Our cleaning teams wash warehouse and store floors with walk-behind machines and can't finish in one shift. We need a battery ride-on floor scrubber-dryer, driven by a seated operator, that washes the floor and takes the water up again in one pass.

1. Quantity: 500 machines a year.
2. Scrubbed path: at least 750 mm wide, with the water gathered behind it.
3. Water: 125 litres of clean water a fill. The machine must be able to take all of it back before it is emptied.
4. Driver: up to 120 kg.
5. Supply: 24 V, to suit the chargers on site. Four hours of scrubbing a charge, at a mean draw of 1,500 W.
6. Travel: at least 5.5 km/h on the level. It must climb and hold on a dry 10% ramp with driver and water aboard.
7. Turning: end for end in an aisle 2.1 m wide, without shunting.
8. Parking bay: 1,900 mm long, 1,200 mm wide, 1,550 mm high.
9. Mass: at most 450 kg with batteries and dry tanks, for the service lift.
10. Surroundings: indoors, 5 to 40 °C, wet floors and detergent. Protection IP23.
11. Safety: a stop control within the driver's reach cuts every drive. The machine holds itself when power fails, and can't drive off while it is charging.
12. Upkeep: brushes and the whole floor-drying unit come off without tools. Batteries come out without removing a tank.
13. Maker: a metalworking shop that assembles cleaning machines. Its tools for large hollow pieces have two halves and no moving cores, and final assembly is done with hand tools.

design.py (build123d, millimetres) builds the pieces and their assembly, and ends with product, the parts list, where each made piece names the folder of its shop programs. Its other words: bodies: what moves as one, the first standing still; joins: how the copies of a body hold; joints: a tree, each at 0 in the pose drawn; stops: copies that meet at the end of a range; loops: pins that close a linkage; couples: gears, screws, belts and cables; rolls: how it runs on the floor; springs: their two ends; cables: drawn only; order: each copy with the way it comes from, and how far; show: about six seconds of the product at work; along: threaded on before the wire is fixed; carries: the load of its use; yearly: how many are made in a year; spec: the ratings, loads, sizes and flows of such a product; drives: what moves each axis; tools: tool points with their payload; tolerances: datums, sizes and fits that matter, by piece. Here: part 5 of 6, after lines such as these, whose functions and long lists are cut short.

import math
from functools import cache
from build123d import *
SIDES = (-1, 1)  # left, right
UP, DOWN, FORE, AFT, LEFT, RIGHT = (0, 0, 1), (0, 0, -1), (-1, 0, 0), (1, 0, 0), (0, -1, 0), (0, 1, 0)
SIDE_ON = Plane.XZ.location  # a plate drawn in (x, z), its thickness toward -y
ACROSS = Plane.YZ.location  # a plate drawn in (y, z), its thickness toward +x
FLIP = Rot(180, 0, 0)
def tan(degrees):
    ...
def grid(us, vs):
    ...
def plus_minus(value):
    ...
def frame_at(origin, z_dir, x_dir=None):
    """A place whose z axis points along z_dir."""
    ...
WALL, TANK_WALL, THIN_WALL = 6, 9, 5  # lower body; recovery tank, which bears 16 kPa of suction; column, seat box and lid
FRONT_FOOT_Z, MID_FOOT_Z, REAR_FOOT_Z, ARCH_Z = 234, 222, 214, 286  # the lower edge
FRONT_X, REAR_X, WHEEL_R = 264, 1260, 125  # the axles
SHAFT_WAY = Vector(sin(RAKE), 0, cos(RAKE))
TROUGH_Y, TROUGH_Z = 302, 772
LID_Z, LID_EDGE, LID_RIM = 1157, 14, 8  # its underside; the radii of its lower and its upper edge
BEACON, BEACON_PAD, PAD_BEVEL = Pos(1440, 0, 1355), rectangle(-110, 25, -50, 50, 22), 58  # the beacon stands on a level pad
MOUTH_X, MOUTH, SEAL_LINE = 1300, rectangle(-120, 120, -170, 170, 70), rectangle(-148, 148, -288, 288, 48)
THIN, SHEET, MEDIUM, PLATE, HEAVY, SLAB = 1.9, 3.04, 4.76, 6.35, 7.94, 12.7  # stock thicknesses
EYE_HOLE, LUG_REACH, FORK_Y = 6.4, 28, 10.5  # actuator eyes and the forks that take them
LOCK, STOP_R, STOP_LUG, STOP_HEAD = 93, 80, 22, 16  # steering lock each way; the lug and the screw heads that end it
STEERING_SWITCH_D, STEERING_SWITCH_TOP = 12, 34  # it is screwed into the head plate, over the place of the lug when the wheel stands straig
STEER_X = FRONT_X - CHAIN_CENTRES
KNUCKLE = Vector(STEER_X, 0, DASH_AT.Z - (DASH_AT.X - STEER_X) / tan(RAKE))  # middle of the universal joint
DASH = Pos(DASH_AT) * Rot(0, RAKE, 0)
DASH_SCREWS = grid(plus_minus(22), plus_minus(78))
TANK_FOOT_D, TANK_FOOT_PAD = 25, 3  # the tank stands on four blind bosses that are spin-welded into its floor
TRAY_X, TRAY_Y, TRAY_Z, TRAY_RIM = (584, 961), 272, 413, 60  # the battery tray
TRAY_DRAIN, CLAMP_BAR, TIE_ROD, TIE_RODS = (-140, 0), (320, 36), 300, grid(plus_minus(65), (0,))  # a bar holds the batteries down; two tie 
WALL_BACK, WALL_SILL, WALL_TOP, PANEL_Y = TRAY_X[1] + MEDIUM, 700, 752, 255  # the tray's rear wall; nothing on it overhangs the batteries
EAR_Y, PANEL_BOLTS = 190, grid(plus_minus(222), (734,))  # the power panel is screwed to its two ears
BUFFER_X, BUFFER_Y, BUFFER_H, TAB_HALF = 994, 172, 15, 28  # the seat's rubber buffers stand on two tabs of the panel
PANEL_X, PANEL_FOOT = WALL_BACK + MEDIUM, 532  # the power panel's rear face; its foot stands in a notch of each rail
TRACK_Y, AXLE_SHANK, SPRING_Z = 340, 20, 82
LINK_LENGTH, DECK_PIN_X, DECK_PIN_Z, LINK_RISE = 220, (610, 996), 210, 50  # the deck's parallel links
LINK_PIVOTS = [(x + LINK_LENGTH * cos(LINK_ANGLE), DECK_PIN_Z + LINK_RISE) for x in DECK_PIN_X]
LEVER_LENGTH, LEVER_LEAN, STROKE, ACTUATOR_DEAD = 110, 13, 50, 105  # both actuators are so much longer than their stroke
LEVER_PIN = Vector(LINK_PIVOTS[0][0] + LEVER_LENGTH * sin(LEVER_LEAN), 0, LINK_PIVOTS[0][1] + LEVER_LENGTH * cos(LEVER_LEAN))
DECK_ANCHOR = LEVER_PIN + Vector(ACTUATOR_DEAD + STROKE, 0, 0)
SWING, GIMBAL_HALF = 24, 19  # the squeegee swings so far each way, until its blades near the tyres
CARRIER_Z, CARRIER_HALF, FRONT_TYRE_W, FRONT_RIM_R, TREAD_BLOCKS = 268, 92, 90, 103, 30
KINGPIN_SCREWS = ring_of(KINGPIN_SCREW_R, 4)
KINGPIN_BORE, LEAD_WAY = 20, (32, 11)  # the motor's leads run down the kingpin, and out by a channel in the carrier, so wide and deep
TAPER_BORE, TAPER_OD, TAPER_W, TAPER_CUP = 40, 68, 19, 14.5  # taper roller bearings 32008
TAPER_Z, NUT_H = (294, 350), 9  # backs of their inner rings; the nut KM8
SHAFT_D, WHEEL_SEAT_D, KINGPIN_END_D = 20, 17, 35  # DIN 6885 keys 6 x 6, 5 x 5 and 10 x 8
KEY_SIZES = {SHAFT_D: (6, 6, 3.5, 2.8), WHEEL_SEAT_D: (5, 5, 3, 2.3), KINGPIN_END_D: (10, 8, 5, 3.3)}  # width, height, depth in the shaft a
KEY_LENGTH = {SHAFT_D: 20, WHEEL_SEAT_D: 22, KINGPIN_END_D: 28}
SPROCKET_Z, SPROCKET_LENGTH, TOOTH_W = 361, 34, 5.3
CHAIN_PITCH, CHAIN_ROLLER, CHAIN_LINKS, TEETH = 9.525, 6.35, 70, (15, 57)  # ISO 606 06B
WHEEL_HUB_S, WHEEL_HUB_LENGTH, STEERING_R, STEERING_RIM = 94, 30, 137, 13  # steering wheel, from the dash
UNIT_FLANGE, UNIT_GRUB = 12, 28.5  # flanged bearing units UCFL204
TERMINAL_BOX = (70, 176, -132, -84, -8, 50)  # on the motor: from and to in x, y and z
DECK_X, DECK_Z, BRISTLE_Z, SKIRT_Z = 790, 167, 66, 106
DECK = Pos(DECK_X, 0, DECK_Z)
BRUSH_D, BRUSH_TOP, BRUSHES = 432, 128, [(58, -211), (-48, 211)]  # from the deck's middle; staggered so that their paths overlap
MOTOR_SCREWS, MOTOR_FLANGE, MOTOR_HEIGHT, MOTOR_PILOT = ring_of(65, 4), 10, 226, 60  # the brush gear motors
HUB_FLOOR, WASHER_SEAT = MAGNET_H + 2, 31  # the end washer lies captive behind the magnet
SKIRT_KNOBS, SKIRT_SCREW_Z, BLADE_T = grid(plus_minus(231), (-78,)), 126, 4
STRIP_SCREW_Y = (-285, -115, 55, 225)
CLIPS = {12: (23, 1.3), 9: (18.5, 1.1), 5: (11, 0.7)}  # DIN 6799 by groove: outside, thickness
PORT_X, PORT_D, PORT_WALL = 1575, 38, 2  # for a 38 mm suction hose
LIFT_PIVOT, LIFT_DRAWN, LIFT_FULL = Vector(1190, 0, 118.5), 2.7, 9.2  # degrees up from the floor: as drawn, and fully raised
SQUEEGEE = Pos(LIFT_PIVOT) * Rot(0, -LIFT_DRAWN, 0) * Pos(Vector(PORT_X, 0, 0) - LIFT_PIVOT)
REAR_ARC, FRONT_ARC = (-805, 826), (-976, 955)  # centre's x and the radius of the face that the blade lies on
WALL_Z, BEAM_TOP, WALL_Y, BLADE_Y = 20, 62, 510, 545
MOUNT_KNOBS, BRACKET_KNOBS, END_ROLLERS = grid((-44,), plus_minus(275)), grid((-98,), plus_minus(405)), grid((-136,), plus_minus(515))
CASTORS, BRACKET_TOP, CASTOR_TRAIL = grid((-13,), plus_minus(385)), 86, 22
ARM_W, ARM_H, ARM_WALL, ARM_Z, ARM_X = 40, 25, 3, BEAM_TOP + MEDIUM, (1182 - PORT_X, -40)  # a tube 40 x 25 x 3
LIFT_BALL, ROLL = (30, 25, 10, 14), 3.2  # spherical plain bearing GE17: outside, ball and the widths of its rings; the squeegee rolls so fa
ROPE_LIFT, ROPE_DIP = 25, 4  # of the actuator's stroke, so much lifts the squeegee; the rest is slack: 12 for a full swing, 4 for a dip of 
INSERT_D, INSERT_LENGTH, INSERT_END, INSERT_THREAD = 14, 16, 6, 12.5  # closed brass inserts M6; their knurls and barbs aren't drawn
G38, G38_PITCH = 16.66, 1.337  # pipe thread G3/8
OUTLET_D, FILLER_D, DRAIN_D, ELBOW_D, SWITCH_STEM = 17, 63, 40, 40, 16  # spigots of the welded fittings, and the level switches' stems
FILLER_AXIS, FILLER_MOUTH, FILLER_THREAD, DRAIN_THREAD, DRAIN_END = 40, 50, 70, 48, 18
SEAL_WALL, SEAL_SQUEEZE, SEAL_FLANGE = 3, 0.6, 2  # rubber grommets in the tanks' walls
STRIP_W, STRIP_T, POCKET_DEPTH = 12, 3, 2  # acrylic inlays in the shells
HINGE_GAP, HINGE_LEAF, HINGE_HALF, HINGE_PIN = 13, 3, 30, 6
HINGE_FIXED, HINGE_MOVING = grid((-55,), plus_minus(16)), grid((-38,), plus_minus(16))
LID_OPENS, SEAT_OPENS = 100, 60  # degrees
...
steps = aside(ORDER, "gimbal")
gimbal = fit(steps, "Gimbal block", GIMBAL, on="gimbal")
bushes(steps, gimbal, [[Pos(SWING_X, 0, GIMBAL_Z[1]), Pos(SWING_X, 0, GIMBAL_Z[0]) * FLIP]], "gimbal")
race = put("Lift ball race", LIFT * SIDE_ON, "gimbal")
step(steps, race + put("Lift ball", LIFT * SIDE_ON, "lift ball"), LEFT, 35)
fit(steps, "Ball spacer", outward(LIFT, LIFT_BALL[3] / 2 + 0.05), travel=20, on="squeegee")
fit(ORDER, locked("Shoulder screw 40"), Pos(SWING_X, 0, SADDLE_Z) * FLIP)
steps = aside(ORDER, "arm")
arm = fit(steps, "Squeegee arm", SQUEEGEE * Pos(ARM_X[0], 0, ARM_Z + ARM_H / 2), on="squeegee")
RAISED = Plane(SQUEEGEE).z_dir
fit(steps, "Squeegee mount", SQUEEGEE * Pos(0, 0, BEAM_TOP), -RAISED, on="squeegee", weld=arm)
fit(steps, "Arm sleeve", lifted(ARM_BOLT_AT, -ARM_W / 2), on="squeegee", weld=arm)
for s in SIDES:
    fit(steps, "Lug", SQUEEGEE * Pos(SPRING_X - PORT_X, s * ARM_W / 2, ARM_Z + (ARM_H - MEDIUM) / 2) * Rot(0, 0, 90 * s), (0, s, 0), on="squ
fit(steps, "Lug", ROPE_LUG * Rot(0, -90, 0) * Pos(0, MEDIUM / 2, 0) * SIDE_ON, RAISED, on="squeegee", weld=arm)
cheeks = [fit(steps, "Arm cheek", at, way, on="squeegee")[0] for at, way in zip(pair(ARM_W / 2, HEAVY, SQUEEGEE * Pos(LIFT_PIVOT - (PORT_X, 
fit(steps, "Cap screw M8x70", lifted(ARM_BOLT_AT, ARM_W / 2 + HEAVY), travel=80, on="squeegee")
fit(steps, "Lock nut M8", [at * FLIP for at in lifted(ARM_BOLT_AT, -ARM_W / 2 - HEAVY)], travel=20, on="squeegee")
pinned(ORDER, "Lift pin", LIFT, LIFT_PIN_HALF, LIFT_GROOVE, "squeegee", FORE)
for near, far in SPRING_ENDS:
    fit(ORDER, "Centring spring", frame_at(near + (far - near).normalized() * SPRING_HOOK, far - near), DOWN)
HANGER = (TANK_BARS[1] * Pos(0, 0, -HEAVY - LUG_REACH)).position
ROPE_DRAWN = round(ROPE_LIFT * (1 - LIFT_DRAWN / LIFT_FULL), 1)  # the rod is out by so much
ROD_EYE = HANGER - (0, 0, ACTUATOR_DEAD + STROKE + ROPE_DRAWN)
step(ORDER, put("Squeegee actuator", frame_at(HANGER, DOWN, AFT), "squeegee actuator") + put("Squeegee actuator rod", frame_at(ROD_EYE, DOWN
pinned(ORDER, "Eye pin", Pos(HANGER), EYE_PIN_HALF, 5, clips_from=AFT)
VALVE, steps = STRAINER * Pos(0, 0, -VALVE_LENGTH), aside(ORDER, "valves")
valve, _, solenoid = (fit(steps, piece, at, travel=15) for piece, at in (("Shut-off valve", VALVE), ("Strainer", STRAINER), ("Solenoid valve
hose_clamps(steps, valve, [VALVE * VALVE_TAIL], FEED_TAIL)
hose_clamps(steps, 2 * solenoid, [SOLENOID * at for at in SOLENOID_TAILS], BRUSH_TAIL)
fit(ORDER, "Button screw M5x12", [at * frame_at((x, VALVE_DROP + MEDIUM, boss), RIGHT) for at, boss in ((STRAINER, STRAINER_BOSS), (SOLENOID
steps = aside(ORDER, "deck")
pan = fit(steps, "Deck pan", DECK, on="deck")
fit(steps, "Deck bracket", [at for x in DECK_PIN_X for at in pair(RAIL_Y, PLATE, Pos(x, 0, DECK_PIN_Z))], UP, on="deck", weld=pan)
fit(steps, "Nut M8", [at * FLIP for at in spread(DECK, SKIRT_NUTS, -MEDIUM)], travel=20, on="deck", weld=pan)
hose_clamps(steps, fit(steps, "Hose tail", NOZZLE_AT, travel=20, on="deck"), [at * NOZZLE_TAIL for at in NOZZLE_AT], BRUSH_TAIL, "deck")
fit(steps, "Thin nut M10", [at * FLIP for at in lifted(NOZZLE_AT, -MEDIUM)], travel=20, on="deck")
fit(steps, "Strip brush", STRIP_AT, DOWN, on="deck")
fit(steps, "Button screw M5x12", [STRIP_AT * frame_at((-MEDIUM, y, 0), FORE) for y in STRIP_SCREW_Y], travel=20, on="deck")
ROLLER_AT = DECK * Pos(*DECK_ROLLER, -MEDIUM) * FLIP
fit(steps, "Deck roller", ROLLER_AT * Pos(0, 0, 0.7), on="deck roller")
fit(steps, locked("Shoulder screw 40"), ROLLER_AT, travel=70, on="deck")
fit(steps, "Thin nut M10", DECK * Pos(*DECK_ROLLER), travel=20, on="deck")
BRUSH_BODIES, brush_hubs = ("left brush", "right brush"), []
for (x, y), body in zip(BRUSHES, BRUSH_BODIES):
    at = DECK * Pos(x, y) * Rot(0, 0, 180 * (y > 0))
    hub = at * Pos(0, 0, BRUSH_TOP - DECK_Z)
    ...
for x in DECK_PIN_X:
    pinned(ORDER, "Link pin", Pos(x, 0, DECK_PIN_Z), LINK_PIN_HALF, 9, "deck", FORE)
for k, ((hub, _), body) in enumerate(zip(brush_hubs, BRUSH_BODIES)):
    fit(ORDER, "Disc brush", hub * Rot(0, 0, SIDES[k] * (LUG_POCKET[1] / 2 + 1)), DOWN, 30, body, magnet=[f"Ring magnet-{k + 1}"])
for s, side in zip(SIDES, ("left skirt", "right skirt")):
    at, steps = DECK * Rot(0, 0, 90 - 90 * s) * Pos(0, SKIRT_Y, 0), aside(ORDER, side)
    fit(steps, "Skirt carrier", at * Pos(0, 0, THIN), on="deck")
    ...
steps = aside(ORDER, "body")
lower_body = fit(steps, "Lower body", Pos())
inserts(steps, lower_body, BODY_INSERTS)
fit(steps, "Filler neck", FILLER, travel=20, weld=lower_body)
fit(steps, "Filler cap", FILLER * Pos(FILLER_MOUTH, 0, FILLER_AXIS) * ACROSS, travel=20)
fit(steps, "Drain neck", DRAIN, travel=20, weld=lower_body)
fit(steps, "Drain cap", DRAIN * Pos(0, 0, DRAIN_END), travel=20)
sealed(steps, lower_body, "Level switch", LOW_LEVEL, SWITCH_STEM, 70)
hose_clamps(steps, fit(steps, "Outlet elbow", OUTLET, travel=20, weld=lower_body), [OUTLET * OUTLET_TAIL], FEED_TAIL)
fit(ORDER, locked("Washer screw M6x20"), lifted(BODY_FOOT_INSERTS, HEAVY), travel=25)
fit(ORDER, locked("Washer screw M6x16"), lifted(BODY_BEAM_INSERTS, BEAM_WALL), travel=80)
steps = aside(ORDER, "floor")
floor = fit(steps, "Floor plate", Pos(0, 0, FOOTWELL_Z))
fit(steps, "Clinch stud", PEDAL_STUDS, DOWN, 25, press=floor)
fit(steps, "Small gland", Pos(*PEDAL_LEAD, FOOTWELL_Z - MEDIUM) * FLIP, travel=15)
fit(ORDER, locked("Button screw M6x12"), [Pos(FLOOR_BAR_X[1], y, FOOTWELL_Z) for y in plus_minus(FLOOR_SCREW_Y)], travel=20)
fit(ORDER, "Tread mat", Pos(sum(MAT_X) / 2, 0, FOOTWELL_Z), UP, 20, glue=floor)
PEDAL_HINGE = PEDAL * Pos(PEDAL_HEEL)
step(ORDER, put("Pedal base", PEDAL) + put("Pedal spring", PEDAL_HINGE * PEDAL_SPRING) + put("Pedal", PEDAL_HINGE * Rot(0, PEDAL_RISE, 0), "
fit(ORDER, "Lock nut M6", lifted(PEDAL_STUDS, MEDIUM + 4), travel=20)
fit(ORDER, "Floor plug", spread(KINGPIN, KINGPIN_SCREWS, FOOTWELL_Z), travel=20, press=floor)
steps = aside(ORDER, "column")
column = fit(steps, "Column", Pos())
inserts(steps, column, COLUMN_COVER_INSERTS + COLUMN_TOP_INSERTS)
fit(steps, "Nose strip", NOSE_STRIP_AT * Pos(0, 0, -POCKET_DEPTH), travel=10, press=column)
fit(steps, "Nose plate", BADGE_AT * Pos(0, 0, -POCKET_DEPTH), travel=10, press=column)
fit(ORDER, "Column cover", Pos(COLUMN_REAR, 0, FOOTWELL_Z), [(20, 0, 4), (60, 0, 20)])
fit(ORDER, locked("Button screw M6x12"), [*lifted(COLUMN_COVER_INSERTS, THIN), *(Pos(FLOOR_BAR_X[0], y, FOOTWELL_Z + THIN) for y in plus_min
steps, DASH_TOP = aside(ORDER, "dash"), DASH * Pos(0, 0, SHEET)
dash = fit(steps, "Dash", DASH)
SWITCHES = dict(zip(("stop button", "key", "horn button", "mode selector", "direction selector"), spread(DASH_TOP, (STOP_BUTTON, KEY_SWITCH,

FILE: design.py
for (body, at), (case, head, contacts) in zip(SWITCHES.items(), (("Stop button body", "Stop button", "Stop contact block"), ("Key switch body", "Switch key", "Contact block"), ("Horn button body", "Horn button", "Contact block"),
                                                                 *[("Selector body", "Selector knob", "Double contact block")] * 2)):
    step(steps, put(case, at) + put(head, at, body), SHAFT_WAY, 30)
    fit(steps, "Switch nut", at * Pos(0, 0, -SHEET), -SHAFT_WAY, 30)
    fit(steps, contacts, at, -SHAFT_WAY, 20)
fit(steps, "Display", DASH_TOP * Pos(*DISPLAY), travel=35)
fit(steps, "Cap screw M3x6", spread(DASH_TOP * Pos(*DISPLAY), DISPLAY_SCREWS, 3), travel=60)
bring(ORDER, "dash", SHAFT_WAY, 150)
fit(ORDER, locked("Button screw M6x12"), spread(DASH_TOP, DASH_SCREWS + DASH_INSERTS), travel=20)
fit(ORDER, "Steering boot", DASH_TOP, travel=140, press=dash)
HUB = DASH * Pos(0, 0, WHEEL_HUB_S)
fit(ORDER, "Hub ring", HUB * Pos(0, 0, -SHEET), travel=40, on="steering wheel")
keyed(ORDER, WHEEL_SEAT_D, HUB * Pos(0, 0, WHEEL_HUB_LENGTH / 2), "steering wheel")
steering_wheel = fit(ORDER, "Steering wheel", HUB, travel=40, on="steering wheel")
end_screw(ORDER, HUB * Pos(0, 0, WHEEL_HUB_LENGTH), "steering wheel")
fit(ORDER, "Wheel cap", HUB * Pos(0, 0, 42), travel=20, on="steering wheel", press=steering_wheel)


def hinge_pins(hinges, leaves):
    for at, leaf, way in zip(hinges, leaves, (LEFT, RIGHT)):
        fit(ORDER, "Hinge pin", frame_at(at.position, way), travel=70, press=[leaf])


# Seat box; the seat's hinges clamp its front to the two posts
STAY_WAY, STAY_SHUT = (STAY_FOOT - STAY_HEAD).normalized(), (STAY_FOOT - STAY_HEAD).length
STAY = frame_at(STAY_HEAD, RIGHT, STAY_WAY)
step(ORDER, put("Gas spring tube", STAY, "stay tube") + put("Gas spring rod", STAY * Pos(STAY_SHUT - STAY_L, 0, 0), "stay rod"), UP, 60)
pinned(ORDER, "Stay pin", Pos(STAY_FOOT), STAY_PIN_HALF, 5)
steps = aside(ORDER, "seat box")
seat_box = fit(steps, "Seat box", Pos())
fit(steps, "Box strip", lifted(BOX_STRIPS, -POCKET_DEPTH), travel=10, press=seat_box)
fit(steps, "Charge socket", CHARGE_SOCKET, snap=seat_box)
trim = put("Hatch trim", Pos(0, 0, TROUGH_Z))
steps.append({"put": trim, "in_place": "opened"})
join("clamp", trim, seat_box)
bring(ORDER, "seat box", UP, 340)
fit(ORDER, locked("Washer screw M6x16"), lifted(BODY_BOX_INSERTS, THIN_WALL), travel=260)
box_leaves = fit(ORDER, "Box leaf", SEAT_HINGES, travel=20)
fit(ORDER, locked("Cap screw M6x16"), lifted(BOX_HINGE_SCREWS, HINGE_LEAF), travel=20)


# The power panel is wired and closed on the bench. The harness is drawn up through the opening under the seat and plugged in, and the panel is lowered
def on_panel(y, z, out=0):
    return Pos(PANEL_X + out, y, z) * ACROSS


steps, HOOD_SEAT = aside(ORDER, "panel"), FAN_GASKET_T - FAN_SQUEEZE
fit(steps, "Power panel", Pos(WALL_BACK, 0, 0) * ACROSS)
for piece, spots in (("Traction controller", [CONTROLLER]), ("Contactor", CONTACTORS[::2]), ("Main contactor", CONTACTORS[1:2]), ("Bus bar", [BUS_BAR]), ("Socket block", [(0, 0)]),
                     *((name, grid(places, (ROW_Z,))) for name, places in BREAKERS.items())):
    fit(steps, piece, [on_panel(*spot) for spot in spots], travel=70)
fit(steps, "Button screw M5x8", [on_panel(y, z, FOOT_T) for y, z in PANEL_SCREWS], travel=70)
fit(steps, "Breaker boot", [frame_at((WALL_BACK, y, ROW_Z), FORE) for y in sum(BREAKERS.values(), ())], travel=30)
fit(steps, "Standoff", spread(on_panel(*BOARD_AT), BOARD_HOLES), travel=15)
fit(steps, "Main board", on_panel(*BOARD_AT, BOARD_STANDOFF), travel=20)
fit(steps, "Cap screw M3x6", spread(on_panel(*BOARD_AT, BOARD_STANDOFF + BOARD_T), BOARD_HOLES), travel=15)
fit(steps, "Hood gasket", on_panel(0, HOOD_Z), travel=70)
fit(steps, "Panel hood", on_panel(0, HOOD_Z, HOOD_SEAT), travel=70)
fit(steps, "Button screw M5x8", spread(on_panel(0, HOOD_Z, HOOD_SEAT + HOOD_T), HOOD_SCREWS), travel=70)
buffers = fit(steps, "Seat buffer", [Pos(BUFFER_X, y, PANEL_TOP) for y in plus_minus(BUFFER_Y)], travel=20)
for piece, (y, _) in PLUGS.items():
    fit(steps, piece, on_panel(y, ENTRY_Z[0]), DOWN, 20, snap=["Socket block-1"])
bring(ORDER, "panel", UP, 280)
fit(ORDER, locked("Button screw M6x12"), [frame_at((TRAY_X[1], y, z), FORE) for y, z in PANEL_BOLTS], travel=20)

# Batteries: both pairs go down at the rear of the opening, and the first slides forward. They are changed in the same way, with the seat open
batteries = put("Battery", BATTERY_AT)
step(ORDER, batteries[1:3], [tuple(BATTERY_AT[0].position - BATTERY_AT[1].position), (0, 0, 480)])
step(ORDER, batteries[::3], UP, 480)
join("rests", batteries, tray)
CLAMP = TRAY * Pos(0, 0, SHEET + BATTERY[2])
fit(ORDER, locked("Tie rod"), spread(CLAMP, TIE_RODS, 24), travel=310)
fit(ORDER, "Clamp bar", CLAMP)
fit(ORDER, "Lock nut M8", spread(CLAMP, TIE_RODS, HEAVY), travel=30)
POSTS = [[(at * Pos(*pole, BATTERY[2])).position for pole in BATTERY_POSTS] for at in BATTERY_AT]
FUSE, MINUS_WAY = Pos(POSTS[3][0] + (0, 0, POST_BASE)), Vector(-1, 1, 0)  # the plus end of the chain, and where the lead from its minus end heads
fit(ORDER, "Fuse holder", FUSE, travel=40)
fit(ORDER, "Lock nut M8", [*(Pos(at + (0, 0, POST_BASE)) for poles in POSTS for at in poles if at is not POSTS[3][0]), FUSE * Pos(0, 0, 3)], travel=30)
BOOT_WAYS = [(POSTS[1][1] - POSTS[0][0], MINUS_WAY), *((POSTS[k + 1][1] - POSTS[k][0], POSTS[k - 1][0] - POSTS[k][1]) for k in (1, 2)), (LEFT, POSTS[2][0] - POSTS[3][1])]
for battery, poles, ways in zip(batteries, POSTS, BOOT_WAYS):
    fit(ORDER, "Terminal boot", [frame_at(at, UP, way) for at, way in zip(poles, ways)], travel=40, press=[battery])

# Seat
steps = aside(ORDER, "seat")
seat_plate = fit(steps, "Seat plate", SEAT_AT * Pos(0, 0, -SHEET) * FLIP, on="seat")
fit(steps, "Lug", pair(STAY_FORK, MEDIUM, Pos(STAY_HEAD + (0, 0, LUG_REACH)) * Rot(0, 90, 0)), DOWN, on="seat", weld=seat_plate)
fit(steps, "Seat", SEAT_AT, on="seat")
fit(steps, locked("Cap screw M8x16"), [at * FLIP for at in spread(SEAT_AT, SEAT_SCREWS, -SHEET)], travel=25, on="seat")
seat_leaves = fit(steps, "Moving leaf", SEAT_HINGES, DOWN, 20, "seat")
LEAF_SCREWS = [hole for at in SEAT_HINGES for hole in spread(at, HINGE_MOVING, HINGE_GAP / 2)]
fit(steps, locked("Cap screw M6x16"), [at * FLIP for at in lifted(LEAF_SCREWS, -HINGE_LEAF)], travel=20, on="seat")
fit(steps, "Lock nut M6", lifted(LEAF_SCREWS, SHEET), travel=20, on="seat")
bring(ORDER, "seat", UP, 130)
hinge_pins(SEAT_HINGES, box_leaves)
# The gas spring's upper pin and clips go in with the seat open and the spring at its free length; here they pass under the shut seat
UNDER_SEAT = [(0, 0, TROUGH_Z + HINGE_GAP / 2 - STAY_HEAD.Z), (-250, 0, 0)]
fit(ORDER, "Stay pin", Pos(STAY_HEAD) * SIDE_ON, [(0, -45, 0), (40, 0, 0), *UNDER_SEAT], on="seat")
for s, end in zip(SIDES, outward(Pos(STAY_HEAD), STAY_PIN_HALF + 0.05)):
    fit(ORDER, "E-clip 5", frame_at(end.position, Plane(end).z_dir, AFT), [(40, 0, 0), (0, s * 35, 0), *UNDER_SEAT], on="seat")

# Recovery tank and lid
steps = aside(ORDER, "tank")
tank = fit(steps, "Recovery tank", Pos())
inserts(steps, tank, TANK_INSERTS + TANK_DRY_INSERTS)
fit(steps, "Tank foot", TANK_FEET, travel=30, weld=tank)
fit(steps, "Tank strip", lifted(TANK_STRIPS, -POCKET_DEPTH), travel=10, press=tank)
elbows = [fit(steps, "Tank elbow", at, travel=30, weld=tank) for at in (TANK_INLET, TANK_OUTLET)]
ELBOW_END = frame_at((-ELBOW_TAIL, 0, ELBOW_AXIS), FORE)
ELBOW_ENDS = [at * ELBOW_END for at in (TANK_INLET, TANK_OUTLET)]
for end, fitting in zip(ELBOW_ENDS, elbows):
    fit(steps, "Hose cuff", end, travel=30, press=fitting)
fit(steps, "Debris basket", TANK_INLET, [-Plane(TANK_INLET).z_dir * 90, (0, 0, 260)], snap=elbows[0])
sealed(steps, tank, "Level switch", HIGH_LEVEL, SWITCH_STEM, 70)
ANCHOR = LANYARD * Pos(0, 0, -TANK_WALL - 0.2) * FLIP
fit(steps, "Insert", ANCHOR, [Plane(ANCHOR).z_dir * 110, (0, 0, 120)], press=tank)
fit(steps, locked("Button screw M6x12"), ANCHOR, [Plane(ANCHOR).z_dir * 110, (0, 0, 120)])
clip = fit(steps, "Hose clip", CUFF, travel=20)
fit(steps, locked("Button screw M6x12"), CUFF * CLIP_SCREW * Pos(0, 0, 3), travel=20)
tank_leaves = fit(steps, "Tank leaf", LID_HINGES, travel=20)
fit(steps, locked("Button screw M6x12"), lifted(TANK_HINGE_INSERTS, HINGE_LEAF), travel=20)
bring(ORDER, "tank", UP, 60)
fit(ORDER, locked("Washer screw M6x20"), lifted(TANK_FEET, TANK_FOOT_PAD + HEAVY), travel=560)  # straight up from below, between the rails
fit(ORDER, "Drain cuff", CUFF * Pos(0, 0, CLIP_REACH) * ACROSS, travel=70, clamp=clip)
steps = aside(ORDER, "fan")
FAN_DROP = FAN_GASKET_T - FAN_SQUEEZE + SHEET
FAN_UNDER = FAN * Pos(0, 0, -FAN_DROP)
fit(steps, "Fan plate", FAN_UNDER, on="lid")
fit(steps, "Fan gasket", FAN * Pos(0, 0, -FAN_GASKET_T), on="lid")
fan_housing = put("Fan housing", FAN, "lid")
step(steps, fan_housing + put("Fan rotor", FAN, "fan"), UP, 20)
FAN_ENDS = [FAN * FAN_HORN, FAN * FAN_COOLING]
fit(steps, "Hose cuff", FAN_ENDS, travel=30, on="lid", press=fan_housing)
step(steps, put("Float cage", FAN_UNDER, "lid") + put("Float ball", FAN_UNDER * Pos(0, 0, -107), "lid"), DOWN, 20)
fit(steps, locked("Cap screw M6x16"), [at * FLIP for at in spread(FAN_UNDER, FAN_SCREWS, -3)], travel=25, on="lid")
fan_group, steps = ORDER.pop(), aside(ORDER, "lid")
lid = fit(steps, "Lid", Pos(), on="lid")
inserts(steps, lid, LID_INSERTS + KEEPERS, "lid")
for piece, at in (("Beacon", BEACON), ("Cable gland", LID_GLAND)):  # their nuts go in by the fan's opening
    fit(steps, piece, at, travel=25, on="lid")
    clear = at * Pos(0, 0, -35)
    fit(steps, "Gland nut", at * Pos(0, 0, -THIN_WALL - 0.05) * FLIP, [clear.position - at.position, FAN.position + (0, 0, 50) - clear.position, (0, 0, -120)], on="lid")
for name, at in zip(("exhaust elbow", "cooling elbow"), LID_OUTLETS):
    inward = [(0, 0, 24), (-12, 0, 8), (FAN.position.X - at.position.X + 12, -at.position.Y, 0), (0, 0, -130)]
    grommet = fit(steps, f"Tank grommet {PORT_D}", at, inward, on="lid", press=lid)
    unit = aside(steps, name)
    fitting = fit(unit, "Hose elbow", at * Pos(0, 0, SEAL_FLANGE), on="lid", press=grommet)
    fit(unit, "Hose cuff", at * Pos(0, 0, SEAL_FLANGE) * ELBOW_END, travel=30, on="lid", press=fitting)
    bring(steps, name, inward)
steps.append(fan_group)
bring(steps, "fan", DOWN, 180)
fit(steps, locked("Button screw M6x12"), lifted(LID_FAN_INSERTS, FAN_DROP), travel=20, on="lid")
fit(steps, "Lid gasket", Pos(MOUTH_X, 0, LID_Z), DOWN, 20, "lid", press=lid)
keepers = fit(steps, "Latch keeper", KEEPERS, travel=20, on="lid")
lid_leaves = fit(steps, "Moving leaf", LID_HINGES, DOWN, 20, "lid")
fit(steps, locked("Button screw M6x12"), lifted(LID_HINGE_INSERTS, HINGE_LEAF), travel=20, on="lid")
bring(ORDER, "lid", UP, 170)
hinge_pins(LID_HINGES, tank_leaves)
LATCH_BODIES = ("left latch", "right latch")
for at, body in zip(LATCHES, LATCH_BODIES):
    step(ORDER, put("Latch base", at) + put("Latch strap", at, body), Plane(at).z_dir, 30)
fit(ORDER, locked("Button screw M6x12"), lifted(TANK_LATCH_INSERTS, 2), travel=20)

# Squeegee; its beam is TIG welded in short stitches, clamped flat, and the blades cover the seams
steps = aside(ORDER, "squeegee")
top = fit(steps, "Squeegee top", SQUEEGEE, on="squeegee")
for piece in ("Rear wall", "Front wall"):
    fit(steps, piece, SQUEEGEE, -RAISED, on="squeegee", weld=top)
port = fit(steps, "Suction port", SQUEEGEE * Pos(0, 0, BEAM_TOP), on="squeegee", weld=top)
PORT_END = SQUEEGEE * Pos(0, 0, BEAM_TOP + 50)
fit(steps, "Hose cuff", PORT_END, travel=30, on="squeegee", press=port)

for which, arc, s in (("Rear", REAR_ARC, 1), ("Front", FRONT_ARC, -1)):
    for piece in ("blade", "band"):
        fit(steps, f"{which} {piece}", SQUEEGEE, -RAISED, on="squeegee")
    fit(steps, "Button screw M5x12", [SQUEEGEE * at for at in band_screws(arc, s * (BLADE_T + THIN))], travel=15, on="squeegee")
SIDE_NAMES, CASTOR_AT, END_ROLLER_AT = ("left", "right"), spread(SQUEEGEE, CASTORS), spread(SQUEEGEE, END_ROLLERS, BEAM_TOP)
for side, knob, castor, at, end in zip(SIDE_NAMES, BRACKET_KNOBS, CASTORS, CASTOR_AT, END_ROLLER_AT):
    fit(steps, "End roller", end * Pos(0, 0, 0.2), on=f"{side} end roller")
    fit(steps, locked("Shoulder screw 16"), end, on="squeegee")
    fit(steps, "Thin nut M10", end * Pos(0, 0, -PLATE) * FLIP, on="squeegee")
    bracket = SQUEEGEE * frame_at((*knob, BEAM_TOP), UP, Vector(*castor) - Vector(*knob))
    fit(steps, "Castor bracket", bracket, on="squeegee")
    fit(steps, "Star knob M6x12", bracket * Pos(0, 0, MEDIUM), travel=20, on="squeegee")
    unit = aside(steps, f"{side} castor")
    step(unit, put("Castor stem", at, "squeegee") + put("Castor fork", at, f"{side} castor") + put("Castor wheel", at * Pos(CASTOR_TRAIL, 0, 25) * SIDE_ON, f"{side} castor wheel"))
    fit(unit, "Thin nut M8", at * Pos(0, 0, BRACKET_TOP - MEDIUM - 4), travel=30, on="squeegee")
    bring(steps, f"{side} castor", -RAISED, 30)
    fit(steps, "Star knob M8", at * Pos(0, 0, BRACKET_TOP), travel=25, on="squeegee")
bring(ORDER, "squeegee", Plane(SQUEEGEE).x_dir, 300)
fit(ORDER, "Star knob M6x12", spread(SQUEEGEE, MOUNT_KNOBS, ARM_Z), travel=20, on="squeegee")

# ---------------------------------------------------------------- pieces
STEEL, STAINLESS, BLACK, SHELL, RED = "mild steel S235", "stainless steel 304", "#1b1b1d paint", "#262628 plastic", "#d9406a rubber"


def made(material, finish, *names, **more):
    return {name: {"folder": name.lower().replace(" ", "_"), "material": material, "finish": finish, **more} for name in names}


def bought(name, material, finish, grams, *threads, **more):
    return {"bought": name, "material": material, "finish": finish, "grams": grams, **({"threads": list(threads)} if threads else {}), **more}


def thread(d, start, end, male=False, pitch=None):
    """start and end are points, or heights on the z axis."""
    start, end = ([0, 0, p] if isinstance(p, (int, float)) else list(p) for p in (start, end))
    return {"male": male, "d": d, "pitch": pitch or {3: 0.5, 5: 0.8, 6: 1, 8: 1.25, 10: 1.5, 16: 1.5, 20: 2.5, G38: G38_PITCH}[d], "from": start, "to": end}


def tapped(d, points, z0, z1):
    return [thread(d, (x, y, z0), (x, y, z1)) for x, y in points]


def screw(standard, size):
    """The M5 and M6 screws with heads get wet, and are stainless."""
    wet = size.startswith(("M5", "M6")) and standard != "ISO4026"
    return {"bought": f"{standard} {size}", **({"material": "stainless steel A2", "finish": "stainless steel"} if wet else {})}


def boss_threads(boss):
    return [thread(5, (x, VALVE_DROP, boss), (x, VALVE_DROP - 10, boss)) for x in BOSS_SCREWS]


MOTOR_WHEEL = "motor wheel 250 x 90, 50 N m at the wheel, 24 V 750 W brushless with Hall encoder, planetary gear 23:1, spring brake 8 N m"
GEARMOTOR = "brush gear motor 24 V 500 W 3000 rpm, planetary gear 15:1"
DECK_LIFTER, SQUEEGEE_LIFTER = (f"self-locking electric linear actuator 24 V, {force} N, stroke {STROKE}, with end switches and potentiometer" for force in (1500, 750))
VACUUM_FAN, UNIT, JOINT = "vacuum motor 24 V 600 W 15000 rpm with three-stage bypass fan, tangential outlet and ducted cooling air", "sealed ball bearing 20 x 47 in a two-bolt cast flange, with set screw", "universal joint DIN 808, bore 20"
REAR_WHEEL, CASTOR, TAPER = "polyurethane wheel 250 x 80, seats 52, 400 kg", "swivel castor 50 x 18, stem M8 x 25, 40 kg", "taper roller bearing 32008, 40 x 68 x 19"
PEDAL_UNIT, LATCH, GAS_SPRING = "Hall throttle pedal 0.5 to 4.5 V with enable switch and return spring, five wires", "rubber draw latch 170", "gas spring with eyes 6/15, stroke 150, length 365, 300 N"
STOP_UNIT, KEY_UNIT, SELECTOR_UNIT = "emergency stop button 22 mm, twist release", "key switch 22 mm, two positions", "selector switch 22 mm, three positions"
HORN_UNIT = "push button 22 mm, momentary, raised, with return spring"
FLOAT_UNIT, BALL_UNIT = "float shut-off with cage", "spherical plain bearing GE17, 17 x 30 x 14, stainless, PTFE-lined"

PIECES = {
    **made("HDPE", SHELL, "Lower body", "Column", "Seat box", "Recovery tank", "Lid"),
    **made(STEEL, BLACK, "Head plate", "Guard", "Rail", "Axle beam", "Axle plate", "Lug", "Saddle", "Bulkhead", "Tank bar", "Post plate", "Bearing shelf", "Dash bracket", "Floor bar", "Power panel", "Battery tray",
           "Link tube", "Lift lever", "Link plate", "Squeegee arm", "Squeegee mount", "Arm cheek", "Deck pan", "Deck bracket", "Skirt carrier", "Column cover", "Dash", "Seat plate",
           "Head rib", "Stay post", "Tray wall", "Hinge post", "Post cap", "Clamp bar", "Arm sleeve", "Swing stop", "Valve bracket", "Plug plate"),
    **made(STEEL, "zinc steel", "Bearing spacer", "Pivot housing", "Gimbal block"),
    **made("steel C45", "blackened steel", "Stub axle", "Kingpin", "Lower shaft", "Upper shaft"),
    **made(STAINLESS, "stainless steel", "Link pin", "Eye pin", "Lift pin", "Skirt strip", "Squeegee top", "Rear wall", "Front wall", "Rear band", "Front band", "Suction port", "Castor bracket", "Fan plate", "Centring spring", "Stay pin",
           "Hub ring", "Ball spacer"),
    **made("ABS V0", "#55575a plastic", "Panel hood"),
    **made("aluminium 6061-T6", "aluminium", "Brush hub"),
    **made("aluminium 5052-H32", BLACK, "Floor plate"),
    **made("acetal (POM)", "#55575a plastic", "Deck roller", "End roller"),
    **made("rubber NR", RED, "Skirt blade"),
    **made("rubber NR", "#c8423c rubber", "Rear blade", "Front blade"),
    **made("rubber EPDM", "black rubber", "Tread mat", "Fan gasket", "Hood gasket"),
    **made("acrylic", "#12e3da plastic", "Nose strip", "Tank strip", "Box strip"),
    **made("acrylic", "#d9dadc plastic", "Nose plate"),
    **made("FR4", "green plastic", "Main board"),
    "Wheel centre": bought(REAR_WHEEL, "PA6", "#cfcfca plastic", 1500),
    "Rear tyre": bought(REAR_WHEEL, "polyurethane", "#77787a rubber", 1100),
    "Hub cap": bought("hub cap 52", "PP", "#7d7e80 plastic", 14),
    "Wheel bearing inner ring": {"bought": "BEARING 6205"},
    "Wheel bearing outer ring": {"bought": "BEARING 6205"},
    "Drive unit": bought(MOTOR_WHEEL, "cast iron", BLACK, 17500, *tapped(8, KINGPIN_SCREWS, CARRIER_Z - WHEEL_R, CARRIER_Z - WHEEL_R - 13)),
    "Brake cap": bought(MOTOR_WHEEL, "steel", "chrome", 1400),
    "Drive tyre": bought(MOTOR_WHEEL, "rubber on cast iron", "#2b2b2c rubber", 7000),
    "Pivot bearing cup": bought(TAPER, "bearing steel 100Cr6", "ground steel", 92),
    "Pivot bearing cone": bought(TAPER, "bearing steel 100Cr6", "ground steel", 183),
    "Pivot seal": bought("rotary shaft seal 50 x 72 x 8, type A, nbr", "rubber NBR", "black rubber", 27),
    "Bearing nut": bought("self-locking bearing nut KM8, M40 x 1.5", "steel", "zinc steel", 85, thread(TAPER_BORE, 0, NUT_H, pitch=1.5)),
    "Chain": bought("steering chain, 3/8 inch pitch, 70 links with joiner", "steel", "steel", 273),
    "Small sprocket": bought("chain pinion 3/8 inch, 15 teeth, keyed bore 20", "steel C45", "steel", 150, thread(6, (17, 0, SPROCKET_LENGTH / 2), (12.8, 0, SPROCKET_LENGTH / 2))),
    "Chain wheel": bought("chain wheel 3/8 inch, 57 teeth, keyed bore 35, four holes 20 on a circle of 104", "steel C45", "steel", 1180, thread(6, (30, 0, SPROCKET_LENGTH / 2), (20.8, 0, SPROCKET_LENGTH / 2))),
    "Bearing unit": bought(UNIT, "cast iron", "green paint", 388),
    "Bearing unit ring": bought(UNIT, "bearing steel 100Cr6", "bright steel", 72, thread(6, (14.1, 0, UNIT_GRUB), (10, 0, UNIT_GRUB))),
    "Lower yoke": bought(JOINT, "steel", "blackened steel", 290),
    "Upper yoke": bought(JOINT, "steel", "blackened steel", 290),
    "Joint cross": bought(JOINT, "steel", "bright steel", 40),
    "Steering wheel": bought("steering wheel 300 with spinner knob, bore 17, keyway 5", "polyurethane on steel", "#151516 plastic", 1300),
    "Wheel cap": bought("steering wheel cap 40", "PP", "#151516 plastic", 15),
    "Steering boot": bought("ribbed boot 58 x 90", "rubber EPDM", "black rubber", 70),
    "Steering switch": bought("flush inductive switch M12 x 1, range 4, 24 V, two opposite outputs, with lock nut", "brass", "chrome", 30, thread(STEERING_SWITCH_D, -HEAVY - 1, 0, True, 1)),
    "Deck actuator": bought(DECK_LIFTER, "aluminium and zinc", "aluminium", 700),
    "Deck actuator rod": bought(DECK_LIFTER, "stainless steel", "chrome", 190),
    "Squeegee actuator": bought(SQUEEGEE_LIFTER, "aluminium and zinc", "aluminium", 700),
    "Squeegee actuator rod": bought(SQUEEGEE_LIFTER, "stainless steel", "chrome", 190),
    "Brush motor": bought(GEARMOTOR, "steel and aluminium", BLACK, 8200),
    "Brush motor shaft": bought(GEARMOTOR, "steel", "bright steel", 450, thread(8, BRUSH_TOP + HUB_FLOOR + 0.5 - DECK_Z, BRUSH_TOP + HUB_FLOOR + 20.5 - DECK_Z)),
    "Ring magnet": bought("epoxy-coated neodymium ring magnet 40 x 20 x 10, pull 277 N", "neodymium", "black paint", 71),
    "Disc brush": bought("disc brush 432, polypropylene bristles, with centring funnel and steel catch plate", "PP and steel", "#1d1d1f plastic", 2600),
    "Strip brush": bought("strip brush 640 x 70 in aluminium holder", "aluminium and PP", "#1d1d1f plastic", 420, *(thread(5, (0, y, 0), (8, y, 0)) for y in STRIP_SCREW_Y)),
    "Hose tail": bought("bulkhead elbow M10 with hose tail 10", "PA6", "black plastic", 5, thread(10, 0, -13, True)),
    "Castor stem": bought(CASTOR, "zinc steel", "zinc steel", 45, thread(8, 70, 95, True)),
    "Castor fork": bought(CASTOR, "zinc steel", "zinc steel", 55),
    "Castor wheel": bought(CASTOR, "rubber on PP", "#6b6c6e rubber", 28),
    "Traction controller": bought("traction motor controller 24 V 110 A, three phases, with brake circuit, two inputs that limit its speed and a key input that precharges it", "aluminium", "aluminium", 900),
    "Contactor": bought("contactor 24 V 100 A, coil 24 V 6 W", "PA6 and copper", "black plastic", 380),
    "Main contactor": bought("main contactor 24 V 200 A continuous, breaks 1000 A, coil 24 V 12 W", "PA6 and copper", "black plastic", 640),
    "Fuse holder": bought("battery terminal fuse holder with 150 A cube fuse and cap", "PA6 and copper", "red plastic", 90),
    **{f"{name} breaker": bought(f"push-to-reset circuit breaker 24 V {amps} A, bushing M12 x 1", "phenolic and steel", "black plastic", 30, thread(12, -MEDIUM, -MEDIUM - 4, True, 1)) for name, amps in (("Brush", 30), ("Fan", 30), ("Charge", 40), ("Control", 10), ("Lift", 10))},
    "Breaker boot": bought("sealing boot with nut M12 x 1 for a breaker's button", "silicone on brass", "black rubber", 5, thread(12, 0, 5, pitch=1)),
    "Socket block": bought("sealed socket block 208 x 56 for three keyed plugs", "PA6 and copper", "black plastic", 330),
    "Motor plug": bought("keyed plug with latch and cord grips: 7 poles 110 A, 2 poles 40 A, 11 poles 5 A", "PA6 and copper", "grey plastic", 170),
    "Supply plug": bought("keyed plug with latch and cord grips: 2 poles 175 A, 2 poles 50 A", "PA6 and copper", "red plastic", 120),
    "Signal plug": bought("keyed plug with latch and cord grips: 42 poles 10 A", "PA6 and copper", "black plastic", 80),
    "Terminal boot": bought("terminal boot for a battery post M8 and a 25 mm2 lead", "rubber EPDM", "black rubber", 14),
    "Bus bar": bought("bus bar 250 A, five studs", "PA6 and copper", "black plastic", 170),
    "Battery plug": bought("battery plug and socket 175 A, two poles", "PC and copper", "red plastic", 260),
    "Horn": bought("horn 24 V 0.3 A", "steel", "black paint", 160),
    "Battery": bought("traction battery 6 V 260 Ah, GC2 case", "lead and PP", "#3a3c40 plastic", 33000, *(thread(8, (u, v, BATTERY[2] + POST_BASE), (u, v, BATTERY[2] + POST_HIGH), True) for u, v in BATTERY_POSTS)),
    "Charge socket": bought("charging socket 50 A, two poles, with NC pilot switch 10 A that the plug opens, snap-in housing", "PC and copper", "#0c0c0d plastic", 100),
    "Seat buffer": bought("rubber buffer 30 x 15, stud M6", "rubber NR", "black rubber", 21, thread(6, 0, -8, True)),
    "Gas spring tube": bought(GAS_SPRING, STEEL, "black paint", 90),
    "Gas spring rod": bought(GAS_SPRING, "steel C35", "chrome", 47),
    "Seat": bought("vinyl seat with slide rails and seat switch", "vinyl, foam and steel", "#1c1c1e plastic", 9500, *tapped(8, SEAT_SCREWS, 0, 18)),
    "Pedal base": bought(PEDAL_UNIT, "aluminium", "aluminium", 380),
    "Pedal spring": bought(PEDAL_UNIT, "stainless steel 304", "stainless steel", 4),
    "Pedal": bought(PEDAL_UNIT, "aluminium and rubber", "#1d1d1f plastic", 300),
    "Stop button body": bought(STOP_UNIT, "PA6", "black plastic", 18, thread(22, 0, -18, True, 1)),
    "Stop button": bought(STOP_UNIT, "PA6", "#b3171e plastic", 14),
    "Key switch body": bought(KEY_UNIT, "zinc", "chrome", 35, thread(22, 0, -18, True, 1)),
    "Switch key": bought(KEY_UNIT, "brass", "black plastic", 20),
    "Selector body": bought(SELECTOR_UNIT, "PA6", "black plastic", 18, thread(22, 0, -18, True, 1)),
    "Selector knob": bought(SELECTOR_UNIT, "PA6", "black plastic", 6),
    "Horn button body": bought(HORN_UNIT, "PA6", "black plastic", 16, thread(22, 0, -18, True, 1)),
    "Horn button": bought(HORN_UNIT, "PA6", "black plastic", 4),
    "Switch nut": bought("hex lock nut M22x1, 26 across flats", "PA6", "black plastic", 2, thread(22, 0, -4, pitch=1)),
    **{name: bought(f"contact block 24 V 6 A, {contacts}, with threaded collar for 22 mm switches, screw terminals", "PA6 and brass", "grey plastic", grams, thread(22, -12, -18, pitch=1))
       for name, contacts, grams in (("Stop contact block", "one positive-opening NC", 25), ("Contact block", "one NO", 25), ("Double contact block", "two NO, one for each end position", 34))},
    "Display": bought("panel display 24 V with serial line: charge, hours and faults; keys for water flow", "ABS", "#10161a plastic", 70),
    "Tank leaf": bought("take-apart stop hinge 60, fixed leaf, 100 degrees", "stainless steel", "black paint", 105),
    "Box leaf": bought("take-apart stop hinge 60, fixed leaf, 60 degrees", "stainless steel", "black paint", 105),
    "Moving leaf": bought("take-apart stop hinge 60, moving leaf", "stainless steel", "black paint", 85),
    "Hinge pin": bought("grooved hinge pin 6 x 60", "stainless steel", "stainless steel", 15),
    "Latch base": bought(LATCH, "stainless steel", "black paint", 45),
    "Latch strap": bought(LATCH, "rubber EPDM", "black rubber", 55),
    "Latch keeper": bought("keeper stud M6 for draw latch", "stainless steel", "black paint", 22, thread(6, 0, -9, True)),
    "Lid gasket": bought("soft EPDM sponge seal 22 x 28, vulcanised into a ring of 1.66 m", "foam", "black rubber", 190),
    "Hatch trim": bought("push-on edge trim with clip channel for 5 mm and upstand 9, 1.9 m", "rubber EPDM", "black rubber", 230),
    "Tank elbow": bought("weld-on tank elbow 38", "HDPE", "black plastic", 60),
    "Tank foot": bought("spin-weld blind boss 25, flange 40, with moulded-in brass insert M6", "HDPE", "black plastic", 24, thread(6, TANK_FOOT_PAD, TANK_FOOT_PAD - INSERT_THREAD)),
    "Hose elbow": bought("tank elbow 38 with sealing barbs", "PP", "black plastic", 60),
    **{f"Tank grommet {stem}": bought(f"tank seal for a {stem} mm stem, hole {stem + 2 * SEAL_WALL}", "rubber EPDM", "black rubber", round(stem / 5)) for stem in (SWITCH_STEM, PORT_D)},
    "Hose cuff": bought("push-on hose cuff 38", "rubber EPDM", "black rubber", 26),
    "Debris basket": bought("debris basket, snap-on 38", "PP", "grey plastic", 180),
    "Hose clip": bought("spring clip for 46 mm hose cuff", "PA6", "black plastic", 20),
    "Drain cuff": bought("drain hose cuff 38 with cap", "TPE", "#4b5468 plastic", 90),
    "Filler neck": bought("weld-on filler elbow 63", "HDPE", "black plastic", 150, thread(FILLER_THREAD, (FILLER_MOUTH, 0, FILLER_AXIS), (FILLER_MOUTH - 12, 0, FILLER_AXIS), True, 3)),
    "Filler cap": bought("vented filler cap 70", "PP", "black plastic", 28, thread(FILLER_THREAD, 0, -12, pitch=3)),
    "Drain neck": bought("weld-on drain neck 40", "HDPE", "black plastic", 20, thread(DRAIN_THREAD, DRAIN_END, DRAIN_END - 12, True, 3)),
    "Drain cap": bought("drain cap 48 with seal", "PP", "black plastic", 16, thread(DRAIN_THREAD, 0, -12, pitch=3)),
    "Level switch": bought("float level switch with barbed stem 16, 24 V 0.5 A", "PP", "white plastic", 25),
    "Outlet elbow": bought("weld-on elbow 17 with hose tail 13", "HDPE", "black plastic", 14),
    "Shut-off valve": bought("mini ball valve G3/8 with hose tail 13", "PP", "black plastic", 35, thread(G38, VALVE_LENGTH, VALVE_LENGTH - 10)),
    "Strainer": bought("line strainer G3/8, 80 mesh, mounting boss with two brass inserts M5", "PP and brass", "black plastic", 80, thread(G38, 0, -9, True), thread(G38, STRAINER_LENGTH, STRAINER_LENGTH - 10), *boss_threads(STRAINER_BOSS)),
    "Solenoid valve": bought("solenoid valve 24 V 8 W, G3/8, two hose tails 10, mounting boss with two brass inserts M5", "PA6 and copper", "black plastic", 200, thread(G38, 0, -9, True), *boss_threads(SOLENOID_BOSS)),
    **{f"Hose clamp {d}": bought(f"one-ear hose clip for a hose of bore {d}, band 7", "stainless steel", "stainless steel", 2) for d in (FEED_TAIL, BRUSH_TAIL)},
    "Fan housing": bought(VACUUM_FAN, "steel and aluminium", "zinc steel", 2200, *tapped(6, FAN_SCREWS, 0, 10)),
    "Fan rotor": bought(VACUUM_FAN, "steel and aluminium", "aluminium", 900),
    "Float cage": bought(FLOAT_UNIT, "PP", "white plastic", 110),
    "Float ball": bought(FLOAT_UNIT, "PP", "white plastic", 30, rattles=True),
    "Beacon": bought("LED beacon 24 V 3 W, amber, hollow stud M16", "PC", "#f29a0c plastic", 110, thread(16, 0, -14, True)),
    "Gland nut": bought("nylon back nut M16, 22 across flats", "PA6", "black plastic", 1.5, thread(16, 0, 4)),
    "Small gland": {"bought": "GLAND M12"},
    "Clinch stud": {"bought": f"STUD M6x{STUD_LENGTH}", "material": "stainless steel A2", "finish": "stainless steel"},
    "Floor plug": bought("ribbed blanking plug 16, head 20", "rubber EPDM", "black rubber", 1.5),
    "Cable gland": bought("cable gland M16, nylon", "PA6", "black plastic", 7, thread(16, 0, -9, True)),
    "Insert": bought("closed knurled insert M6, 14 x 16, for polyethylene", "brass", "brass", 15, thread(6, 0, -INSERT_THREAD)),
    "Standoff": bought("brass board pillar M3 x 10 with stud", "brass", "brass", 2.2, thread(3, 0, -4.5, True), thread(3, BOARD_STANDOFF, BOARD_STANDOFF - 7)),
    "Flanged bush": bought("flanged plain bush 12 x 14 x 12, flange 20, plastic", "filled pa6 with solid lubricant", "dark grey plastic", 0.94),
    "Spring pin": bought("spring pin ISO8752 6 x 40", "spring steel", "blackened steel", 5.5),
    "End washer": bought("large or penny washer M8, 30 x 1.5, zinc steel", "zinc steel", "zinc steel", 7.7),
    **{locked(f"Washer screw M6x{n}"): bought(f"socket cap screw M6 x {n} with captive washer 18 x 1.6, A2", "stainless steel A2", "stainless steel", round(5.5 + 0.17 * n, 1), thread(6, 0, 1.6 - n, True)) for n in (16, 20)},
    locked("Tie rod"): {"bought": f"ROD M8x{TIE_ROD}", "material": "stainless steel A2", "finish": "stainless steel"},
    "Lift ball race": bought(BALL_UNIT, "stainless steel", "stainless steel", 19),
    "Lift ball": bought(BALL_UNIT, "stainless steel", "stainless steel", 23),

    **{name: {"bought": f"{standard} {name.split()[-1]}"} for kind, standard in (("Nut", "ISO4032"), ("Thin nut", "ISO4035"), ("Lock nut", "ISO7040")) for name in PLACES if name.startswith(f"{kind} M")},
    "Star knob M8": bought("star knob 40, M8 threaded bush, DIN 6336", "PA6 and steel", "#151516 plastic", 19, thread(8, 0, 16)),
    "Star knob M8x16": bought("star knob 40, M8x16 stud, DIN 6336", "PA6 and steel", "#151516 plastic", 28, thread(8, 0, -16, True)),
    "Star knob M6x12": bought("star knob 32, M6x12 stud, DIN 6336", "PA6 and steel", "#151516 plastic", 14, thread(6, 0, -12, True)),
    **{f"Parallel key {w}": bought(f"parallel key DIN6885 A {w} x {h} x {KEY_LENGTH[d]}, steel C45", "steel C45", "bright steel", round(w * h * KEY_LENGTH[d] * 0.0073, 1)) for d, (w, h, *_) in KEY_SIZES.items()},
    **{locked(f"Shoulder screw {n}"): bought(f"shoulder screw 12 x {n}, M10, ISO 7379, stainless", "stainless steel", "stainless steel", 22 + round(0.9 * n), thread(10, 0, -16, True)) for n in (16, 40)},
    **{f"E-clip {groove}": {"bought": f"DIN6799 {groove}"} for groove in CLIPS},
    **{name: screw(standard, name.split()[2].rstrip(",")) for kind, standard in (("Cap", "ISO4762"), ("Button", "ISO7380"), ("Set", "ISO4026")) for name in PLACES if name.startswith(f"{kind} screw")},
}


# ---------------------------------------------------------------- motion
def point(at):
    return [round(c, 3) for c in (at.position if isinstance(at, Location) else Vector(at))]


def joint(name, on, at, axis, limits=None, kind="hinge", moves=None, **more):
    return {"name": name, "type": kind, "on": on, "moves": moves or name, "at": point(at), "axis": [round(c, 6) for c in axis], **({"range": list(limits)} if limits else {}), **more}


def loop(first, second, at, axis=RIGHT):
    return {"between": [first, second], "at": point(at), "axis": list(axis)}


STEERING_RATIO = TEETH[1] / TEETH[0]
ROPE_RATIO, ROPE_DOWN = -LIFT_FULL / ROPE_LIFT, round(ROPE_LIFT - ROPE_DRAWN, 1)  # degrees of lift for a millimetre of the rod; the rod when the blades touch
JOINTS = [
    joint("steering", "frame", KINGPIN, UP, plus_minus(LOCK)),
    joint("drive wheel", "steering", FRONT_AXLE, LEFT),
    joint("steering wheel", "frame", KNUCKLE, SHAFT_WAY, plus_minus(round(LOCK * STEERING_RATIO))),
    joint("joint cross", "steering wheel", KNUCKLE, RIGHT),
    joint("lower shaft", "frame", KNUCKLE, UP),
    joint("left wheel", "frame", (REAR_X, -TRACK_Y, WHEEL_R), LEFT),
    joint("right wheel", "frame", (REAR_X, TRACK_Y, WHEEL_R), LEFT),
    joint("deck actuator", "frame", DECK_ANCHOR, RIGHT),
    joint("deck lift", "deck actuator", LEVER_PIN, FORE, (0, STROKE), "slide", "deck rod"),  # the brushes touch at 36; the rod always runs on to its end switch, along the levers' slots
    *(joint(name, "frame", (x, 0, z), RIGHT) for name, (x, z) in zip(("front link", "rear link"), LINK_PIVOTS)),
    joint("deck", "front link", (DECK_PIN_X[0], 0, DECK_PIN_Z), RIGHT),
    *(joint(body, "deck", DECK * Pos(x, y), (0, 0, -math.copysign(1, y))) for body, (x, y) in zip(BRUSH_BODIES, BRUSHES)),
    joint("deck roller", "deck", ROLLER_AT, UP),
    joint("squeegee swing", "frame", GIMBAL, UP, plus_minus(SWING), moves="gimbal"),
    joint("squeegee roll", "gimbal", LIFT, AFT, plus_minus(ROLL), moves="lift ball", after={"squeegee lift": -ROPE_DRAWN}, holds_by="load"),  # it follows the floor on its castors
    joint("squeegee pivot", "lift ball", LIFT, LEFT, moves="squeegee"),
    joint("squeegee actuator", "frame", HANGER, RIGHT, plus_minus(3), holds_by="load"),
    joint("squeegee lift", "squeegee actuator", ROD_EYE, DOWN, (-ROPE_DRAWN, ROPE_DOWN + ROPE_DIP), "slide", "squeegee rod"),  # the rod runs on to its full stroke with the rope slack
    *(joint(f"{side} end roller", "squeegee", at, RAISED) for side, at in zip(SIDE_NAMES, END_ROLLER_AT)),
    *(joint(f"{side} castor", "squeegee", at, RAISED, holds_by="load") for side, at in zip(SIDE_NAMES, CASTOR_AT)),
    *(joint(f"{side} castor wheel", f"{side} castor", at * Pos(CASTOR_TRAIL, 0, 25), LEFT) for side, at in zip(SIDE_NAMES, CASTOR_AT)),
    *(joint(body, "frame", at * Pos(0, 0, LATCH_PIVOT), LEFT, (0, LATCH_OPENS), holds_by=[f"Latch strap-{k + 1}", keepers[k]]) for k, (body, at) in enumerate(zip(LATCH_BODIES, LATCHES))),
    joint("lid", "frame", LID_HINGES[0], RIGHT, (0, LID_OPENS), after={body: LATCH_OPENS for body in LATCH_BODIES}, holds_by="hand"),  # past its balance at 69 it lies back on its hinges' stops and its retaining rope
    joint("fan", "lid", FAN, UP),
    joint("seat", "frame", SEAT_HINGES[0], LEFT, (0, SEAT_OPENS), holds_by=["Gas spring tube-1", "Gas spring rod-1"]),  # open, 16 N m against 8 of its weight; shut, 20 against 48
    joint("stay foot", "frame", STAY_FOOT, RIGHT, moves="stay rod"),
    joint("stay", "stay rod", STAY_FOOT, -STAY_WAY, kind="slide", moves="stay tube"),
    joint("pedal", "frame", PEDAL_HINGE, LEFT, (0, PEDAL_TRAVEL)),
    joint("stop button", "frame", SWITCHES["stop button"], -SHAFT_WAY, (0, 5), "slide", holds_by=["Stop button-1", "Stop button body-1"]),
    joint("key", "frame", SWITCHES["key"], -SHAFT_WAY, (0, 90), holds_by=["Switch key-1", "Key switch body-1"]),
    joint("horn button", "frame", SWITCHES["horn button"], -SHAFT_WAY, (0, 4), "slide", holds_by=["Horn button-1", "Horn button body-1"]),
    *(joint(body, "frame", SWITCHES[body], -SHAFT_WAY, (-45, 45), holds_by=[f"Selector knob-{k}", f"Selector body-{k}"]) for k, body in ((1, "mode selector"), (2, "direction selector"))),
]

# ---------------------------------------------------------------- cables and hoses
def on_bodies(points):
    """Points are (x, y, z) on the frame, or (body, (x, y, z))."""
    return [(p[0], Vector(point(p[1]))) if isinstance(p, tuple) and isinstance(p[0], str) else ("frame", Vector(point(p))) for p in points]


def drawn(d, finish, through):
    return {"d": d, "finish": finish, "through": [[body, point(at), point(way.normalized())] for body, at, way in through]}


def lead(d, finish, *corners):
    """A cable along straight runs, bent at four diameters."""
    stations = on_bodies(corners)
    runs = [b - a for (_, a), (_, b) in zip(stations, stations[1:])]
    needs = [0, *(4 * d * tan(a.get_angle(b) / 2) for a, b in zip(runs, runs[1:])), 0]
    room = [min(1, (run.length - 1) / max(a + b, 1e-6)) for run, a, b in zip(runs, needs, needs[1:])]
    through = [(*stations[0], runs[0])]
    for k, (body, at) in enumerate(stations[1:-1]):
        reach = needs[k + 1] * min(room[k], room[k + 1])
        through += [(body, at - runs[k].normalized() * reach, runs[k]), (body, at + runs[k + 1].normalized() * reach, runs[k + 1])][reach < 0.1:]
    return drawn(d, finish, [*through, (*stations[-1], runs[-1])])


def hose(d, first, last, *points):
    """A corrugated hose that flows through the points, from and to the directions first and last."""
    stations = on_bodies(points)
    runs = [(b - a).normalized() for (_, a), (_, b) in zip(stations, stations[1:])]
    ways = [Vector(first), *(a + b for a, b in zip(runs, runs[1:])), Vector(last)]
    return drawn(d, "#232325 plastic", [(*station, way) for station, way in zip(stations, ways)])


STUD_X, OVER_X, TRUNK_Z = PANEL_X + ENTRY_ROWS[0], PANEL_X + CASE_DEPTH + 17, TRAY_Z - 14
LOOP_X, LOOP_Z, DROP_X = 1215, (490, 418), TRAY_X[0] - 15  # the harness's slack loop, and where leads come up in front of the battery tray
PLUS, MINUS, SHEATH = "red rubber", "black rubber", "grey rubber"


def stud(part, studs, k):
    return Vector(STUD_X, part[0] + studs[k][0], part[1] + studs[k][1])


def post(k, pole):
    return POSTS[k][pole] + (0, 0, BOOT_WAY)


def from_board(plug):
    """A cable's first two corners, at its plug on the main board."""
    y, z = BOARD_AT[0] + BOARD_PLUGS[plug][0], BOARD_AT[1] + BOARD_PLUGS[plug][1]
    return (PANEL_X + BOARD_STANDOFF + BOARD_T, y, z), (OVER_X, y, z)


def entry(name, z):
    y, row = ENTRY[name]
    return Vector(PANEL_X + ENTRY_ROWS[row], y, z)


def to_socket(name, *inside):
    """A lead's corners under the hood, and down to its contact in the socket block."""
    return *inside, entry(name, ENTRY_Z[1] + 14), entry(name, ENTRY_Z[1])


def board_lead(plug):
    y, z = from_board(plug)[1][1:]
    return to_socket(plug, *from_board(plug), (OVER_X, ENTRY[plug][0], min(z, 625) + 4))


def slack(name):
    """From its plug round a loop between the rails, which lets the panel rise 280, until the plugs are clear of the seat box."""
    (y, row), (high, low) = ENTRY[name], LOOP_Z
    return entry(name, ENTRY_Z[0] - PLUG_GRIP), entry(name, high - 9 * row), (LOOP_X - 9 * row, y, high - 9 * row), (LOOP_X - 9 * row, y, low + 9 * row)


def forward(name, lane=None):
    """Round the slack loop, and on under the battery tray."""
    y, row = ENTRY[name]
    return *slack(name), (1015, y, LOOP_Z[1] + 9 * row), (970, y, TRUNK_Z), *(((925, y, TRUNK_Z), (875, lane, TRUNK_Z)) if lane else ())


def rearward(name, y, z):
    """A slack sag, then back between the rails and under the body, to the foot of the hose way."""
    own = ENTRY[name][0]
    sag = [(1075, own, LOOP_Z[0]), (1075, own, z - 150), (1240, y, z - 150), (1240, y, z)]
    return *slack(name)[:2], *sag, (1400, y, z), (1400, y, REAR_FOOT_Z - 4), (1518, y, REAR_FOOT_Z - 4), (1518, y - 8, 400), (1518, y - 8, 530)


def to_wheel(name, in_bore, across):
    """Down the kingpin, along the channel in the carrier, and into the motor's terminal box."""
    y, (u, v), floor, box = ENTRY[name][0], in_bore, CARRIER_Z - LEAD_WAY[1] + 4, Vector(FRONT_X + TERMINAL_BOX[0] + across, TERMINAL_BOX[3] - 14, WHEEL_R + TERMINAL_BOX[5])
    steered = [(FRONT_X + u, v, floor), (FRONT_X + across, -40, floor), (FRONT_X + across, -96, floor), box + (-12, 0, 50), box]
    return *forward(name), (520, y, TRUNK_Z), (400, 2.5 * v, 440 - u), (FRONT_X + u, v, 440 - u), (FRONT_X + u, v, 380), *(("steering", at) for at in steered)


def up_the_post(y):
    return (470, y, TRUNK_Z), (400, y, 430), (STEER_X, y, 430), (STEER_X, y, KNUCKLE.Z), DASH * Pos(0, y, -72)

(FAN_OUT, FAN_IN), (MAIN_OUT, MAIN_IN), (BRUSH_IN, BRUSH_OUT) = ([stud(c, CONTACTOR_STUDS, k) for k in (0, 1)] for c in CONTACTORS)
(CONTROL_FUSED, CONTROL_FEED), (CHARGE_FEED, CHARGE_FUSED), (RIGHT_FUSED, RIGHT_FEED), (LEFT_FUSED, LEFT_FEED), (FAN_FUSED, FAN_FEED), (LIFT_FEED, LIFT_FUSED) = (
    [Vector(PANEL_X + BREAKER_DEPTH + 7, y + u, ROW_Z) for u in BREAKER_TABS] for y in sum(BREAKERS.values(), ()))
RETURNS, (DRIVE_MINUS, DRIVE_PLUS, *PHASES) = [stud(BUS_BAR, BUS_STUDS, k) - (CASE_DEPTH - BUS_DEPTH, 0, 0) for k in range(5)], [stud(CONTROLLER, CONTROLLER_STUDS, k) for k in range(5)]
FUSE_OUT, PLUG_FACE, CONTROLLER_SIDE = (FUSE * Pos(0, -FUSE_REACH, 28)).position, PLUG_X + PLUG_DEPTH, CONTROLLER[0] + 58
GLANDS, GLAND_Z = [DECK_X + x + math.copysign(66, y) for x, y in BRUSHES], DECK_Z + MOTOR_HEIGHT - 60
BRUSH_Y, (GLAND_X, GLAND_Y, _) = BRUSHES[1][1], LID_GLAND.position


def link(d, finish, start, end, via_z):
    """A short lead between two terminals under the hood."""
    return lead(d, finish, start, (OVER_X - 2, start.Y, via_z), (OVER_X - 2, end.Y, via_z), end)


def left_brush(name, dz):
    return *forward(name), (900, ENTRY[name][0], TRUNK_Z), (820, -92 - dz, 352 + dz), (690, -92 - dz, 352 + dz), (670, -BRUSH_Y, GLAND_Z + dz), ("deck", (GLANDS[0], -BRUSH_Y, GLAND_Z + dz))


def right_brush(name, dz):
    return *slack(name), (1062, ENTRY[name][0], LOOP_Z[1]), (1062, ENTRY[name][0], 312 + dz), (1010, 60, 312 + dz), (930, 80, GLAND_Z + dz), (930, BRUSH_Y, GLAND_Z + dz), ("deck", (GLANDS[1], BRUSH_Y, GLAND_Z + dz))


def into_lid(dx, dy, z):
    """Up the hose way, round a slack loop at the hinge, and through the gland."""
    x, y = GLAND_X + dx, GLAND_Y + dy
    return (1524 + dx, y, 950), (1540 + dx, y + 6, 1040), ("lid", (x, y, 1105)), ("lid", (x, y, 1200)), ("lid", (1400, y, z))


def at_dash(u, y, s):
    return DASH * Pos(u, y, s)


def tail_end(at):
    return at * Pos(0, 0, TAIL_LENGTH)
